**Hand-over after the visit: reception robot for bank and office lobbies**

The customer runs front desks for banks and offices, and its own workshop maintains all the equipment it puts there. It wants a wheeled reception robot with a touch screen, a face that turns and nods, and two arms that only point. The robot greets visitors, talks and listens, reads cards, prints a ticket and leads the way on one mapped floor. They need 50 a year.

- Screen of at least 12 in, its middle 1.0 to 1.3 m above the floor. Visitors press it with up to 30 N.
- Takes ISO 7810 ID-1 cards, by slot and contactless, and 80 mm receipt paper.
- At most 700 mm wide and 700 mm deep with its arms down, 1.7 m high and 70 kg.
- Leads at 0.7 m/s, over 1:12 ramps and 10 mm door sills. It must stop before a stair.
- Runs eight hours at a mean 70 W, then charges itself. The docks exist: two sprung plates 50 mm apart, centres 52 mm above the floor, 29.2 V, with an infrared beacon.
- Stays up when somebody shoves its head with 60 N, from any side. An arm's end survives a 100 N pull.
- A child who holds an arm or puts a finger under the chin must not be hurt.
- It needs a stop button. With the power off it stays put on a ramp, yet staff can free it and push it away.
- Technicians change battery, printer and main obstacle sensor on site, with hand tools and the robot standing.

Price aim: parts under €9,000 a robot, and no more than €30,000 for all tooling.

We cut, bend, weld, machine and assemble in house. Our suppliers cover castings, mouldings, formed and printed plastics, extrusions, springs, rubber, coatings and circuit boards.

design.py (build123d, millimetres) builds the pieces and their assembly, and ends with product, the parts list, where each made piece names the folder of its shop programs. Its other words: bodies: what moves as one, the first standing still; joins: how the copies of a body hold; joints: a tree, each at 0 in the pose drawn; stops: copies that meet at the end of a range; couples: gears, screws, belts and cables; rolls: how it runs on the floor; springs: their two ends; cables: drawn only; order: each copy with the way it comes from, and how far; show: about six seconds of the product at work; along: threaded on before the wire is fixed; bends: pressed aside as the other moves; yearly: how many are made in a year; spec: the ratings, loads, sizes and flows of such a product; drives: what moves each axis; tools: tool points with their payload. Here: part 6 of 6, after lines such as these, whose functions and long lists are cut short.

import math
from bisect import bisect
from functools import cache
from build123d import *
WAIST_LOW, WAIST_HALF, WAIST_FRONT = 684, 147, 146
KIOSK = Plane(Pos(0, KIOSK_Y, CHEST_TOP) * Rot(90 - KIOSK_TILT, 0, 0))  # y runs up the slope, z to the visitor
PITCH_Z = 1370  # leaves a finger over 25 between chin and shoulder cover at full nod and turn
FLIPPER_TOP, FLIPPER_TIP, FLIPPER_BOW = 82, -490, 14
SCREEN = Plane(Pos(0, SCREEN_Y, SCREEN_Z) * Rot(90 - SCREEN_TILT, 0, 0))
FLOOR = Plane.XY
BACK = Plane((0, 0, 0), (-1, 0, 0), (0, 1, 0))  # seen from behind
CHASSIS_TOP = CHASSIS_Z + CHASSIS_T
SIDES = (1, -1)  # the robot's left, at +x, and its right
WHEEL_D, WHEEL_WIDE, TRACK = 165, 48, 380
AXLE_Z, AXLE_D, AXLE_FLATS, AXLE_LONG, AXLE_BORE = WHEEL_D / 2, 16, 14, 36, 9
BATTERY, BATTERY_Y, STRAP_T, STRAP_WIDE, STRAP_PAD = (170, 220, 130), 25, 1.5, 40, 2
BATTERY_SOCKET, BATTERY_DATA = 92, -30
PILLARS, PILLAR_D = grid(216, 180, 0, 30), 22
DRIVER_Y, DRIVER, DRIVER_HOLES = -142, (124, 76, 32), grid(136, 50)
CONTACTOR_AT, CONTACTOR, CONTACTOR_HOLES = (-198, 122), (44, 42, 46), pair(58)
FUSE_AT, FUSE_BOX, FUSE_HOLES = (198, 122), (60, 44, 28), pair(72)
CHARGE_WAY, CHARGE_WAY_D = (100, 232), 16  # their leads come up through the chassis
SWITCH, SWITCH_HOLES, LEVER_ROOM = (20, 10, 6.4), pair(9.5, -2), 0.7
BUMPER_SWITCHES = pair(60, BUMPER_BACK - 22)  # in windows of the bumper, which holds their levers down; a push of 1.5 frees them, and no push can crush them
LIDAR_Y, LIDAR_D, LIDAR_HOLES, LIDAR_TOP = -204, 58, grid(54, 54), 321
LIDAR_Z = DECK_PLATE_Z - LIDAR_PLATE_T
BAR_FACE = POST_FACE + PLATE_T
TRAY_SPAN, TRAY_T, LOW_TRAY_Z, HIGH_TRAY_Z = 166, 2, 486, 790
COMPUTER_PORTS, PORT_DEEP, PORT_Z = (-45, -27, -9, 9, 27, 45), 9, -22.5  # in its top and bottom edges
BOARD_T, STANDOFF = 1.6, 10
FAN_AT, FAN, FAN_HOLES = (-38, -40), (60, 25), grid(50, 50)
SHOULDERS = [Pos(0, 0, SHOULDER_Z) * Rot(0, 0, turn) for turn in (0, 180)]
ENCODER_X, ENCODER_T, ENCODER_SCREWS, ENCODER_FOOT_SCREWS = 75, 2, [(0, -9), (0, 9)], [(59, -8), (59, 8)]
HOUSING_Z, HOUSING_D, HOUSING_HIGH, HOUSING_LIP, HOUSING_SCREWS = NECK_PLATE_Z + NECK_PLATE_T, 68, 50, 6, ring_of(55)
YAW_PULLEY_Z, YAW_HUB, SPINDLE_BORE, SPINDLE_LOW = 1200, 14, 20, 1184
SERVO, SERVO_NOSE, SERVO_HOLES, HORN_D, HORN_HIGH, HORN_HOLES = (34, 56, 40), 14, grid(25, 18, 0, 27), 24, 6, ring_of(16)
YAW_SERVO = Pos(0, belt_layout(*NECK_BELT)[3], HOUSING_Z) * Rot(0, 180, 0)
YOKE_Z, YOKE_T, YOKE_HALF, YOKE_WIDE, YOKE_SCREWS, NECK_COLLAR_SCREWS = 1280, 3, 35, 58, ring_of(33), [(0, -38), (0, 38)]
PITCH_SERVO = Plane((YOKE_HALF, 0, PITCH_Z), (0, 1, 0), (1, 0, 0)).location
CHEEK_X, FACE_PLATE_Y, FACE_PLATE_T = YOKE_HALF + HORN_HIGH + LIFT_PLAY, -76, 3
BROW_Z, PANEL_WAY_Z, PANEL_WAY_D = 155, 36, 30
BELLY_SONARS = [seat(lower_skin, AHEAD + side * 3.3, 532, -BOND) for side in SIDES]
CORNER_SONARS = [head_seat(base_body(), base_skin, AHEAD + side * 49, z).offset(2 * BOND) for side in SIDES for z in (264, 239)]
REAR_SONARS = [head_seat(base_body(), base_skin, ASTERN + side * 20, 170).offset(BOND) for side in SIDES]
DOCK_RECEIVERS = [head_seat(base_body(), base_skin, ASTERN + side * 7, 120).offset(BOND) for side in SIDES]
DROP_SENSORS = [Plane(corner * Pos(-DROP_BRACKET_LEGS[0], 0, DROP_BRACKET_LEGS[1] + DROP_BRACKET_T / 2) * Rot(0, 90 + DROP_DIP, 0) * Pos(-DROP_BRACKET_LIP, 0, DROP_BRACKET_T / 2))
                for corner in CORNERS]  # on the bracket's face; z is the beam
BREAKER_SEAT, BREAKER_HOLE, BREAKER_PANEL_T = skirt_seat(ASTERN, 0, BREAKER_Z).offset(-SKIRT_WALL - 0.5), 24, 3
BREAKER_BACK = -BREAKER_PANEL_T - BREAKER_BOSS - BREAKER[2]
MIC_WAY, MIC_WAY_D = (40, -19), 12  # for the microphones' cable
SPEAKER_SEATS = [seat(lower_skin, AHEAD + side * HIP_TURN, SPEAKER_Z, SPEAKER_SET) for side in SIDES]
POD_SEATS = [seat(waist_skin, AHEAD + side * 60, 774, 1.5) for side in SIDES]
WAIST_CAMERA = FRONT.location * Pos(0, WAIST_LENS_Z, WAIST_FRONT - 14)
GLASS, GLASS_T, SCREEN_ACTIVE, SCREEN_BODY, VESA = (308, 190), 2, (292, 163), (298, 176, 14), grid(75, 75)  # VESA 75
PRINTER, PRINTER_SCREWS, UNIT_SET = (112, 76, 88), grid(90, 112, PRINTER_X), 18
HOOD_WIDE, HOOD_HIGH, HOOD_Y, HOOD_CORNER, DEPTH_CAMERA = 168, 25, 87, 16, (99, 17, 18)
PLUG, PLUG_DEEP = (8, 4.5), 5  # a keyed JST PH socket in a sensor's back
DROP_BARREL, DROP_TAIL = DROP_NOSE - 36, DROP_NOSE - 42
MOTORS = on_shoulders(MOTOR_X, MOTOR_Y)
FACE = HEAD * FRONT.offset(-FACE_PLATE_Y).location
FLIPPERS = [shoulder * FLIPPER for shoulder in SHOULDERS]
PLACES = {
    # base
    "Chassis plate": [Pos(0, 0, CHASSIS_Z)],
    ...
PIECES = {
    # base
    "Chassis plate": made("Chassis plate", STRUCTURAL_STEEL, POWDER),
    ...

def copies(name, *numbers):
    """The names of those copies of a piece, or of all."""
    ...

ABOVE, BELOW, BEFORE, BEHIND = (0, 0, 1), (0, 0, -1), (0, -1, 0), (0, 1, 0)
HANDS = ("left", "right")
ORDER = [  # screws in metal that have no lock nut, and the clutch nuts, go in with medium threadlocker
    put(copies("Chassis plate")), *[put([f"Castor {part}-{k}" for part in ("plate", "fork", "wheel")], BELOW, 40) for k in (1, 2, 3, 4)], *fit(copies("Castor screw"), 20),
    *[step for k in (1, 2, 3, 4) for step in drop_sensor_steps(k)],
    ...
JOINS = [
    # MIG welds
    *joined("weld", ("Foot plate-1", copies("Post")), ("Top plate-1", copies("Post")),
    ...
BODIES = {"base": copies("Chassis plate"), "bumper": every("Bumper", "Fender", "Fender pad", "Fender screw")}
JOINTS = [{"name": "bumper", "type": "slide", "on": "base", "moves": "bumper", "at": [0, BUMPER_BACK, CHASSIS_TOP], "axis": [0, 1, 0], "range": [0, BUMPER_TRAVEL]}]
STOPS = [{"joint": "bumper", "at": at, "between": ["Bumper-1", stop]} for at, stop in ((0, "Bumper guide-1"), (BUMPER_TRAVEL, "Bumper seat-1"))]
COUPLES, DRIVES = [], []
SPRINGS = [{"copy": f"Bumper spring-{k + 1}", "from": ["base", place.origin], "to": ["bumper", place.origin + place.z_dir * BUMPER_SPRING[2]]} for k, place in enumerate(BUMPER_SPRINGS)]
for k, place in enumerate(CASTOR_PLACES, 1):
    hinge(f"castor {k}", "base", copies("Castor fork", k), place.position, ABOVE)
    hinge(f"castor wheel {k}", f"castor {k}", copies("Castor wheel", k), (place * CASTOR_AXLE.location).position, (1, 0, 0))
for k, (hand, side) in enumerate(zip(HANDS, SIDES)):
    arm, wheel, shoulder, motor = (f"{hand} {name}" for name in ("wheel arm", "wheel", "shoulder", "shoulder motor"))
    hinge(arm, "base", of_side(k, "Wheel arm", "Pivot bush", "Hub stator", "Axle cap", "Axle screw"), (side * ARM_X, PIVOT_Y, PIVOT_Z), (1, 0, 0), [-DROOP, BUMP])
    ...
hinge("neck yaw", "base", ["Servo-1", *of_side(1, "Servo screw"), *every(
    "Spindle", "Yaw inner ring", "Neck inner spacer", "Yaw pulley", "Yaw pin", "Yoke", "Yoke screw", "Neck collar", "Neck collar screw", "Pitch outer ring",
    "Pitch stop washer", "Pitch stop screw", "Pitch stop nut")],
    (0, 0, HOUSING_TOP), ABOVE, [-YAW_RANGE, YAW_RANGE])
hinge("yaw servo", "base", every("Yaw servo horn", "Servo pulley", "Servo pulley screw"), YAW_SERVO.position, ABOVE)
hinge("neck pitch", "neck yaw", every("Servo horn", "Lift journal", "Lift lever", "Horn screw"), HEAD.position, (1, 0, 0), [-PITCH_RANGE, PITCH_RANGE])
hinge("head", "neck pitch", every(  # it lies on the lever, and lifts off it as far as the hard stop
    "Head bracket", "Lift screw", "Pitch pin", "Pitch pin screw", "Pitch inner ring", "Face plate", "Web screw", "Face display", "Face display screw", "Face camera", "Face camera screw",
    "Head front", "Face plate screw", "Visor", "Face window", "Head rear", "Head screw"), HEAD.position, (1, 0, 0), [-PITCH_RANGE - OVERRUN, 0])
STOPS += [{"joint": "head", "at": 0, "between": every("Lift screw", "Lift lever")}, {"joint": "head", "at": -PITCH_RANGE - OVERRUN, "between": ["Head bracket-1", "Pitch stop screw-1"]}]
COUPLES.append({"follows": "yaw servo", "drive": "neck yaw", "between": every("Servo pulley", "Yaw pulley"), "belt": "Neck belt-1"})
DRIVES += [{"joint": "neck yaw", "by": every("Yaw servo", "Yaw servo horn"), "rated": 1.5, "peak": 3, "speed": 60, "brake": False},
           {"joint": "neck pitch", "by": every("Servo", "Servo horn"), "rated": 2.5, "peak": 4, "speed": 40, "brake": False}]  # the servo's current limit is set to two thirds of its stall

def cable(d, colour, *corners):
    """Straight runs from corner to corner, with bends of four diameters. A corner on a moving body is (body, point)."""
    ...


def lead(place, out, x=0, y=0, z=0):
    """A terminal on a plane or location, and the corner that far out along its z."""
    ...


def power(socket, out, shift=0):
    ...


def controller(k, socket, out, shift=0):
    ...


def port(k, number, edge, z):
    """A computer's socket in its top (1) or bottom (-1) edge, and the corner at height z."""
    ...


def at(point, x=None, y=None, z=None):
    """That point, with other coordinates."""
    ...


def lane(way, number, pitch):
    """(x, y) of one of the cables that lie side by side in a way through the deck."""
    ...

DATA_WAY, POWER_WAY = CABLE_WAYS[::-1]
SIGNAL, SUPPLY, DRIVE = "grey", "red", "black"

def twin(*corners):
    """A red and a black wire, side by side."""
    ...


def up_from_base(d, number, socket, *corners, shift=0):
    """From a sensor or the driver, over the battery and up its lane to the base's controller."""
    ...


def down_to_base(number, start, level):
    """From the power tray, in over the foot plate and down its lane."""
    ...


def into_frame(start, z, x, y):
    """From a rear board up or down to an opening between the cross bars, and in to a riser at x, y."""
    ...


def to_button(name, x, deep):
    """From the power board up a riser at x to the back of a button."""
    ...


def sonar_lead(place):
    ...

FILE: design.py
def base_cables():
    fuse = Plane(Pos(*FUSE_AT, CHASSIS_TOP + FUSE_BOX[2]))
    studs, driver = Plane(Pos(*CONTACTOR_AT, CHASSIS_TOP + CONTACTOR[2])), Plane(Pos(0, DRIVER_Y + 27, CHASSIS_TOP + DRIVER[2] - 7))

    def rising(place, level, x, y, z=0):
        return lead(place, level - place.origin.Z - z, x, y, z)

    battery, (pillar_x, pillar_y) = Plane(PLACES["Battery"][0]), PILLARS[3]
    for side, colour in zip(SIDES, (SUPPLY, DRIVE)):
        level = 240 - 4 * side
        yield cable(5, colour, *rising(battery, level, 5 * side, BATTERY_SOCKET, BATTERY[2] + 2), (pillar_x, pillar_y - 20, level), *rising(fuse, level, 14 - 7 * side, -14)[::-1])
    for contact, colour, side in zip(PLACES["Contact screw"], (SUPPLY, DRIVE), SIDES):
        start, (x, y) = lead(contact, 0, z=2.5)[0], (CHARGE_WAY[0], CHARGE_WAY[1] + 2 * side)
        yield cable(3, colour, start, at(start, y=y), at(start, x=x, y=y), (x, y, 134 + 3 * side), *rising(fuse, 134 + 3 * side, -24, 11 + 5 * side)[::-1])
    for d, x, y, to in ((5, -15, -8, 21), (4, -4, 4, 7)):
        start = lead(BREAKER_SEAT, -26, x, y, BREAKER_BACK)
        yield cable(d, SUPPLY, *start, *rising(fuse, start[1].Z, to, 14)[::-1])
    start = lead(BREAKER_SEAT, -26, 15, -8, BREAKER_BACK)
    yield cable(5, SUPPLY, *start, *rising(studs, start[1].Z, -12, 0, 9)[::-1])
    yield cable(6, SUPPLY, *down_to_base(4, power("inlet", 50), 250), (pillar_x, pillar_y - 32, 250), *rising(fuse, 250, -21, -14)[::-1])
    yield from twin(*down_to_base(0, power("contactor", 48), 240), *rising(studs, 240, 0, -15)[::-1])
    for colour, x, start in ((SUPPLY, 0, rising(studs, 214, 12, 0, 9)), (DRIVE, 9, rising(fuse, 214, -7, -14))):
        yield cable(5, colour, *start, (x, 60, 214), *rising(driver, 214, x, 0)[::-1])
    for hand, side in zip(HANDS, SIDES):
        for d, colour, x, y, level in ((5, DRIVE, 36, -1.5, 159), (2.5, SUPPLY, 48, 2.7, 165)):  # the motor's cable and the brake's
            axle = Vector(side * (TRACK - WHEEL_WIDE) / 2, y, AXLE_Z)
            yield cable(d, colour, *rising(driver, level, side * x, 0), (side * 146, -115, level), (side * 146, -40, level), (side * 110, y, level),
                        (f"{hand} wheel arm", at(axle, x=side * 110)), (f"{hand} wheel arm", axle))
    yield up_from_base(3, 2, "CAN", *lead(driver, 30, -10), shift=-1)
    for k, place in enumerate(CORNER_SONARS):
        yield up_from_base(2.5, (9, 4, 5, 0)[k], f"sonar {(6, 5, 1, 2)[k]}", *sonar_lead(place), (math.copysign(80, place.origin.X), -110, 0))
    for k, place in enumerate(REAR_SONARS):
        yield up_from_base(2.5, (15, 18)[k], f"sonar {k + 3}", *sonar_lead(place), (math.copysign(60, place.origin.X), 190, 0))
    for k, place in enumerate(DOCK_RECEIVERS):
        yield up_from_base(2.5, 16 + k, f"pulse {k + 1}", *sonar_lead(place), (place.origin.X, 195, 0))
    for k, place in enumerate(DROP_SENSORS):
        yield up_from_base(3, (1, 3, 10, 13)[k], f"floor {(1, 6, 2, 5)[k]}", *lead(place, -16, z=DROP_TAIL), (0.4 * place.origin.X, 0.7 * place.origin.Y, 0))
    for k, point in enumerate(BUMPER_SWITCHES):
        start = lead(FLOOR, 110, *point, CHASSIS_TOP + SWITCH[2])
        yield up_from_base(2, 6 + 2 * k, f"floor {k + 3}", *start, at(start[1], x=1.5 * point[0], y=-160))
    yield up_from_base(3, 11, "bus", *lead(battery, 30, BATTERY_DATA, BATTERY_SOCKET, BATTERY[2] - PLUG_DEEP))
    yield up_from_base(2.5, 19, "charge", *lead(fuse, 30, 0, -18))
    x, y = lane(DATA_WAY, 7, 6)
    plug = port(0, 5, -1, 388)
    yield cable(4, SIGNAL, *lead(BACK, 60, 0, LIDAR_Z - 25, LIDAR_Y + 27), (x, y, LIDAR_Z - 25), (x, y, 388), *plug[::-1])


def body_cables():
    """Supplies and data inside the skeleton."""
    for k, place in enumerate(BELLY_SONARS):
        start, end = sonar_lead(place), controller(1, f"sonar {k + 3}", 25)
        yield cable(2.5, SIGNAL, *start, at(start[1], y=-160, z=570), at(start[1], y=-160, z=640), at(end[1], z=640), *end[::-1])
    start, end = power("control", 18), controller(0, "power", 19)
    yield cable(3, SIGNAL, *start, at(start[1], x=114), at(end[1], x=114), *end[::-1])
    yield from twin(*power("computer 1", 14, 5), *lead(PLACES["Fan"][0], 14 + STANDOFF + BOARD_T - TRAY_T - FAN[1] + 24, 18, 26, FAN[1])[::-1])
    yield cable(4, SUPPLY, *into_frame(power("computer 1", 34), 600, 45, 10), *port(0, 5, 1, 600)[::-1])
    yield cable(4, SUPPLY, *power("computer 2", 40), at(power("computer 2", 40)[1], z=650), *port(1, 0, -1, 650)[::-1])
    supply = controller(0, "supply", 24)
    yield cable(5, SUPPLY, *into_frame(power("controllers", 24, -2), 612, -58, 0), at(supply[1], z=612), *supply[::-1])
    supply = controller(1, "supply", 22)
    yield cable(5, SUPPLY, *power("controllers", 30, 2), at(power("controllers", 30, 2)[1], x=-66, z=630), at(supply[1], z=690), *supply[::-1])
    can = controller(0, "CAN", 16, 1), controller(1, "CAN", 14)
    yield cable(3, SIGNAL, *can[0], at(can[0][1], z=624), (can[1][1].X, can[1][1].Y, 660), *can[1][::-1])
    for k, top in ((0, 594), (1, 898)):
        start = controller(k, "computer", 13)
        yield cable(3, SIGNAL, *start, at(start[1], z=top), *port(k, 4, 1, top)[::-1])
    yield cable(5, SIGNAL, *port(0, 3, 1, 668), *port(1, 3, -1, 668)[::-1])
    yield from twin(*to_button("Stop button", -62, 47))
    yield cable(4, SUPPLY, *to_button("Power button", 62, 34))
    for k, (place, side) in enumerate(zip(SPEAKER_SEATS, SIDES)):
        yield from twin(*lead(place, -14, z=-34), (side * 106, -30, 672), *port(1, (1, 4)[k], -1, 686)[::-1])
    for k, (place, side) in enumerate(zip(POD_SEATS, SIDES)):
        end = controller(1, f"sonar {(1, 6)[k]}", 16)
        yield cable(2.5, SIGNAL, *lead(place, -19, z=PLUG_DEEP - 12), (side * 108, 66, end[1].Z), at(end[1], x=side * 80), *end[::-1])
    yield cable(3, SIGNAL, *lead(WAIST_CAMERA, -(WAIST_FRONT - 14 - BAR_FACE - PORT_Z)), *port(0, 2, 1, 640)[::-1])


def kiosk_cables():
    back, top = -GLASS_T - SCREEN_BODY[2], 905
    printer = [lead(PLACES["Printer"][0], -20, x, z=9 - PRINTER[2]) for x in (30, 44)]
    yield cable(4, SUPPLY, *into_frame(power("printer", 22), 662, 54, -16), (54, -16, 880), (-50, -60, 880), *printer[0][::-1])
    yield cable(3, SIGNAL, *printer[1], *port(1, 3, 1, top - 10)[::-1])
    yield cable(3, SIGNAL, *lead(PLACES["ID reader"][0], -70, -20, z=-4), (45, -60, 930), *port(1, 1, 1, top + 10)[::-1])
    yield cable(3, SIGNAL, *lead(PLACES["Card reader"][0], -20, -20, z=-67), *port(1, 0, 1, top - 14)[::-1])
    for d, colour, side, rest in ((4, SIGNAL, -1, port(1, 5, 1, 1000)[::-1]), (3, SUPPLY, 1, [(60, -6, 1000), *into_frame(power("computer 1", 46, -5), 644, 60, -6)[::-1]])):
        start = lead(SCREEN, -14, side * 14, 6, back)
        yield cable(d, colour, *start, (side * 30, -106, 1132), (side * 82, -106, 1124), (side * 82, -106, 1030), (side * 50, -80, 1000), *rest)
    mic = lead(KIOSK, -20, *MIC_WAY, 10)
    yield cable(3, SIGNAL, lead(PLACES["Microphones"][0], 0, MIC_WAY[0], z=-2.5)[0], mic[1], (96, -100, 1135), (96, -100, 1030), (40, -70, 990), (36, 10, 990), (36, 10, 690), *port(1, 2, -1, 690)[::-1])
    yield cable(3, SIGNAL, *lead(PLACES["Depth camera"][0], -15, -44, z=-DEPTH_CAMERA[2]), (-60, -60, 1230), (-76, -101, 1150), (-100, -104, 1120), (-100, -104, 1030), (-27, -56.5, 980), *port(0, 1, 1, 700)[::-1])

def joint_cables():
    """Shoulders and neck; the head's cables pass up the spindle, and cross the pitch axis, so that they keep their length."""
    for k, (shoulder, side) in enumerate(zip(SHOULDERS, SIDES)):
        tail = lead(MOTORS[k], -22, 11, z=-96.5)
        yield cable(4, DRIVE, *into_frame(controller(1, f"motor {k + 1}", 19), 912, -side * 12, side * 10), (-side * 12, side * 10, tail[1].Z), *tail[::-1])
        end = lead(shoulder * Pos(ENCODER_X + 4.5, 0, 11), 14)
        yield cable(2.5, SIGNAL, *into_frame(controller(1, f"pulse {k + 1}", 22), 903, side * 16, 0), (side * 16, 0, 1135), (side * 50, 0, end[1].Z), *end[::-1])
    yaw = lead(YAW_SERVO, -17, 7, 26, 6 - SERVO[2])
    pitch = [("neck yaw", point) for point in lead(PITCH_SERVO, -20, 7, 26, 6 - SERVO[2])]
    bus = controller(1, "bus", 15)
    yield cable(2.5, SIGNAL, *bus, at(bus[1], x=-76, z=880), (-76, 104, 1130), (-36, 88, 1190), at(yaw[1], x=-34), *yaw[::-1])
    feed = lead(YAW_SERVO, -17, -7, 26, 6 - SERVO[2])
    yield cable(3, SUPPLY, *into_frame(power("servos", 52), 636, 66, 12), (66, 12, 1010), (66, 96, 1010), (76, 104, 1060), (76, 104, 1130), (36, 92, 1190), at(feed[1], x=34), *feed[::-1])
    yield cable(2.5, SUPPLY, *lead(BACK, 11, 0, HOUSING_Z + 20, YAW_SERVO.position.Y + SERVO[1] - SERVO_NOSE), (0, 111, 1176), (0, 4.5, 1172), (0, 4.5, SPINDLE_LOW + 6), ("neck yaw", (0, 4.5, YOKE_Z + 22)), ("neck yaw", (-19, 7, 1330)), *pitch[::-1])
    for d, x, beside, start, unit in ((5, -3.5, -26, port(1, 2, 1, 960), lead(FACE, -30, 0, PANEL_WAY_Z, FACE_PLATE_T + 1.5)),
                                      (3, 3.5, -14, [*port(1, 5, -1, 712), (3.5, -2.5, 712)], lead(FACE, -30, 0, BROW_Z, FACE_PLATE_T))):
        head = [(beside, 0, unit[1].Z), *unit[::-1]]
        yield cable(d, SIGNAL, *start, (x, -2.5, 1040), (x, -2.5, SPINDLE_LOW), ("neck yaw", (x, -2.5, YOKE_Z + 14)), ("neck yaw", (beside, 0, PITCH_Z - 22)), *[("head", point) for point in head])


CABLES = [*base_cables(), *body_cables(), *kiosk_cables(), *joint_cables()]
FLIPPER_TIPS = [[round(v, 1) for v in (flipper * Pos(2, 0, FLIPPER_TIP + 2)).position] for flipper in FLIPPERS]

product = {
    "name": "Reception and self-service robot",
    "yearly": 50,
    "pieces": PIECES,
    "bodies": BODIES,
    "joins": JOINS,
    "joints": JOINTS,
    "stops": STOPS,
    "couples": COUPLES,
    "springs": SPRINGS,
    "bends": [[lever, "Bumper-1"] for lever in copies("Switch lever")],
    "drives": DRIVES,
    "tools": [{"on": copy, "at": tip, "payload_kg": 0} for copy, tip in zip(copies("Flipper outer"), FLIPPER_TIPS)],  # they point, and carry nothing
    "rolls": {"along": list(BEFORE), "wheels": [*[[f"{hand} wheel", f"Hub wheel-{k + 1}"] for k, hand in enumerate(HANDS)], *[[f"castor wheel {k}", f"Castor wheel-{k}"] for k in (1, 2, 3, 4)]]},
    # Rails
    #   battery, 25.6 V 30 Ah with protection board, 29.2 V on the dock: 30 A fuse, main breaker; the charging contacts reach it through a 10 A fuse and a diode; all returns meet on the fuse block's bus
    #   24 V wheels, 30 A peak: breaker, contactor, wheel driver, on 4 mm2
    #   24 V power board, 10.5 A peak: breaker, 15 A fuse, on 2 x 1.5 mm2, main relay; from it the controllers (2 A fuse) and, behind the stop relay, shoulders and neck (4.3 A peak, 6.3 A fuse)
    #   four converters of 5 A: printer, 24 V 2 A; computer 2 with face screen, USB units and loudspeakers, 12 V 3.9 A; computer 1, chest screen and fan, 12 V 2.5 A; both servos, 12 V 3 A
    #   5 V sensors, 3 A, and 3.3 V: converters on each controller; cameras, readers and microphones draw from USB
    # Drivers and inputs
    #   hub motors, 150 W with Hall sensors and encoders: one channel of the wheel driver each, through the hollow axles; CAN from controller 1
    #   wheel brakes, 24 V 0.85 A, held open at half of that: a brake output of the wheel driver each, and a red lead beside the motor's; they are on whenever the robot stands
    #   shoulder gearmotors, limited to 1.3 A: a DRV8871 each on controller 2, which reads their encoders; controller 1 is the same board, and its motor sockets stay free
    #   neck servos, 1 A and 2 A: RS-485 from controller 2 and the servos' 12 V, passed on from the yaw servo up the spindle
    #   controller 1, a socket each: six sonars of the base, drop sensors, bumper switches, dock receivers, the dock's voltage, the battery's gauge; controller 2: belly and side sonars
    #   lidar, depth and waist cameras: computer 1; screens, face camera, microphones, loudspeakers, printer, readers: computer 2
    # On and off: the power button pulls the main relay in, and controller 1 holds it; after a long press it shuts the computers down and lets go, and nothing draws current
    # Stop: the button's two contacts and controller 1's enable lie in series with the contactor's coil and the stop relay, so that all six drives lose their supply;
    #   the relay holds itself, and comes in again only when the stop button is out and the power button is pressed
    # A cable with no black wire beside it has several cores, its return among them; plugs, lugs and the ties along the posts are left out
    "cables": CABLES,
    "order": ORDER,
    "show": [
        {"move": {"roll": 500}, "seconds": 1.5},
        {"move": {"neck yaw": 40, "left shoulder": 55, "right shoulder": -15}, "seconds": 1.3},
        {"move": {"neck yaw": -40, "left shoulder": -15, "right shoulder": 55}, "seconds": 1.6},
        {"move": {"neck yaw": 0, "neck pitch": 14, "left shoulder": 30, "right shoulder": 30}, "seconds": 1},
        {"move": {"neck pitch": -10}, "seconds": 0.7},
        {"move": {"neck pitch": 0, "left shoulder": 0, "right shoulder": 0}, "seconds": 0.8}],
    "spec": {"grams": 55000,
             "size": [None, None, 1565], "volts": 24, "watts": 70, "run_hours": 8,
             "loads": [{"on": "Chest display-1", "newtons": 30, "way": list(-SCREEN.z_dir), "at": list(SCREEN.origin)},  # a touch
                       {"on": "Flipper outer-1", "newtons": 100, "way": [1, 0, 0], "at": FLIPPER_TIPS[0]},  # a pull that the clutch can't relieve
                       {"on": "Visor-1", "newtons": 60, "way": list(BEHIND), "at": [20, -101, PITCH_Z + BROW_Z]}]},
}
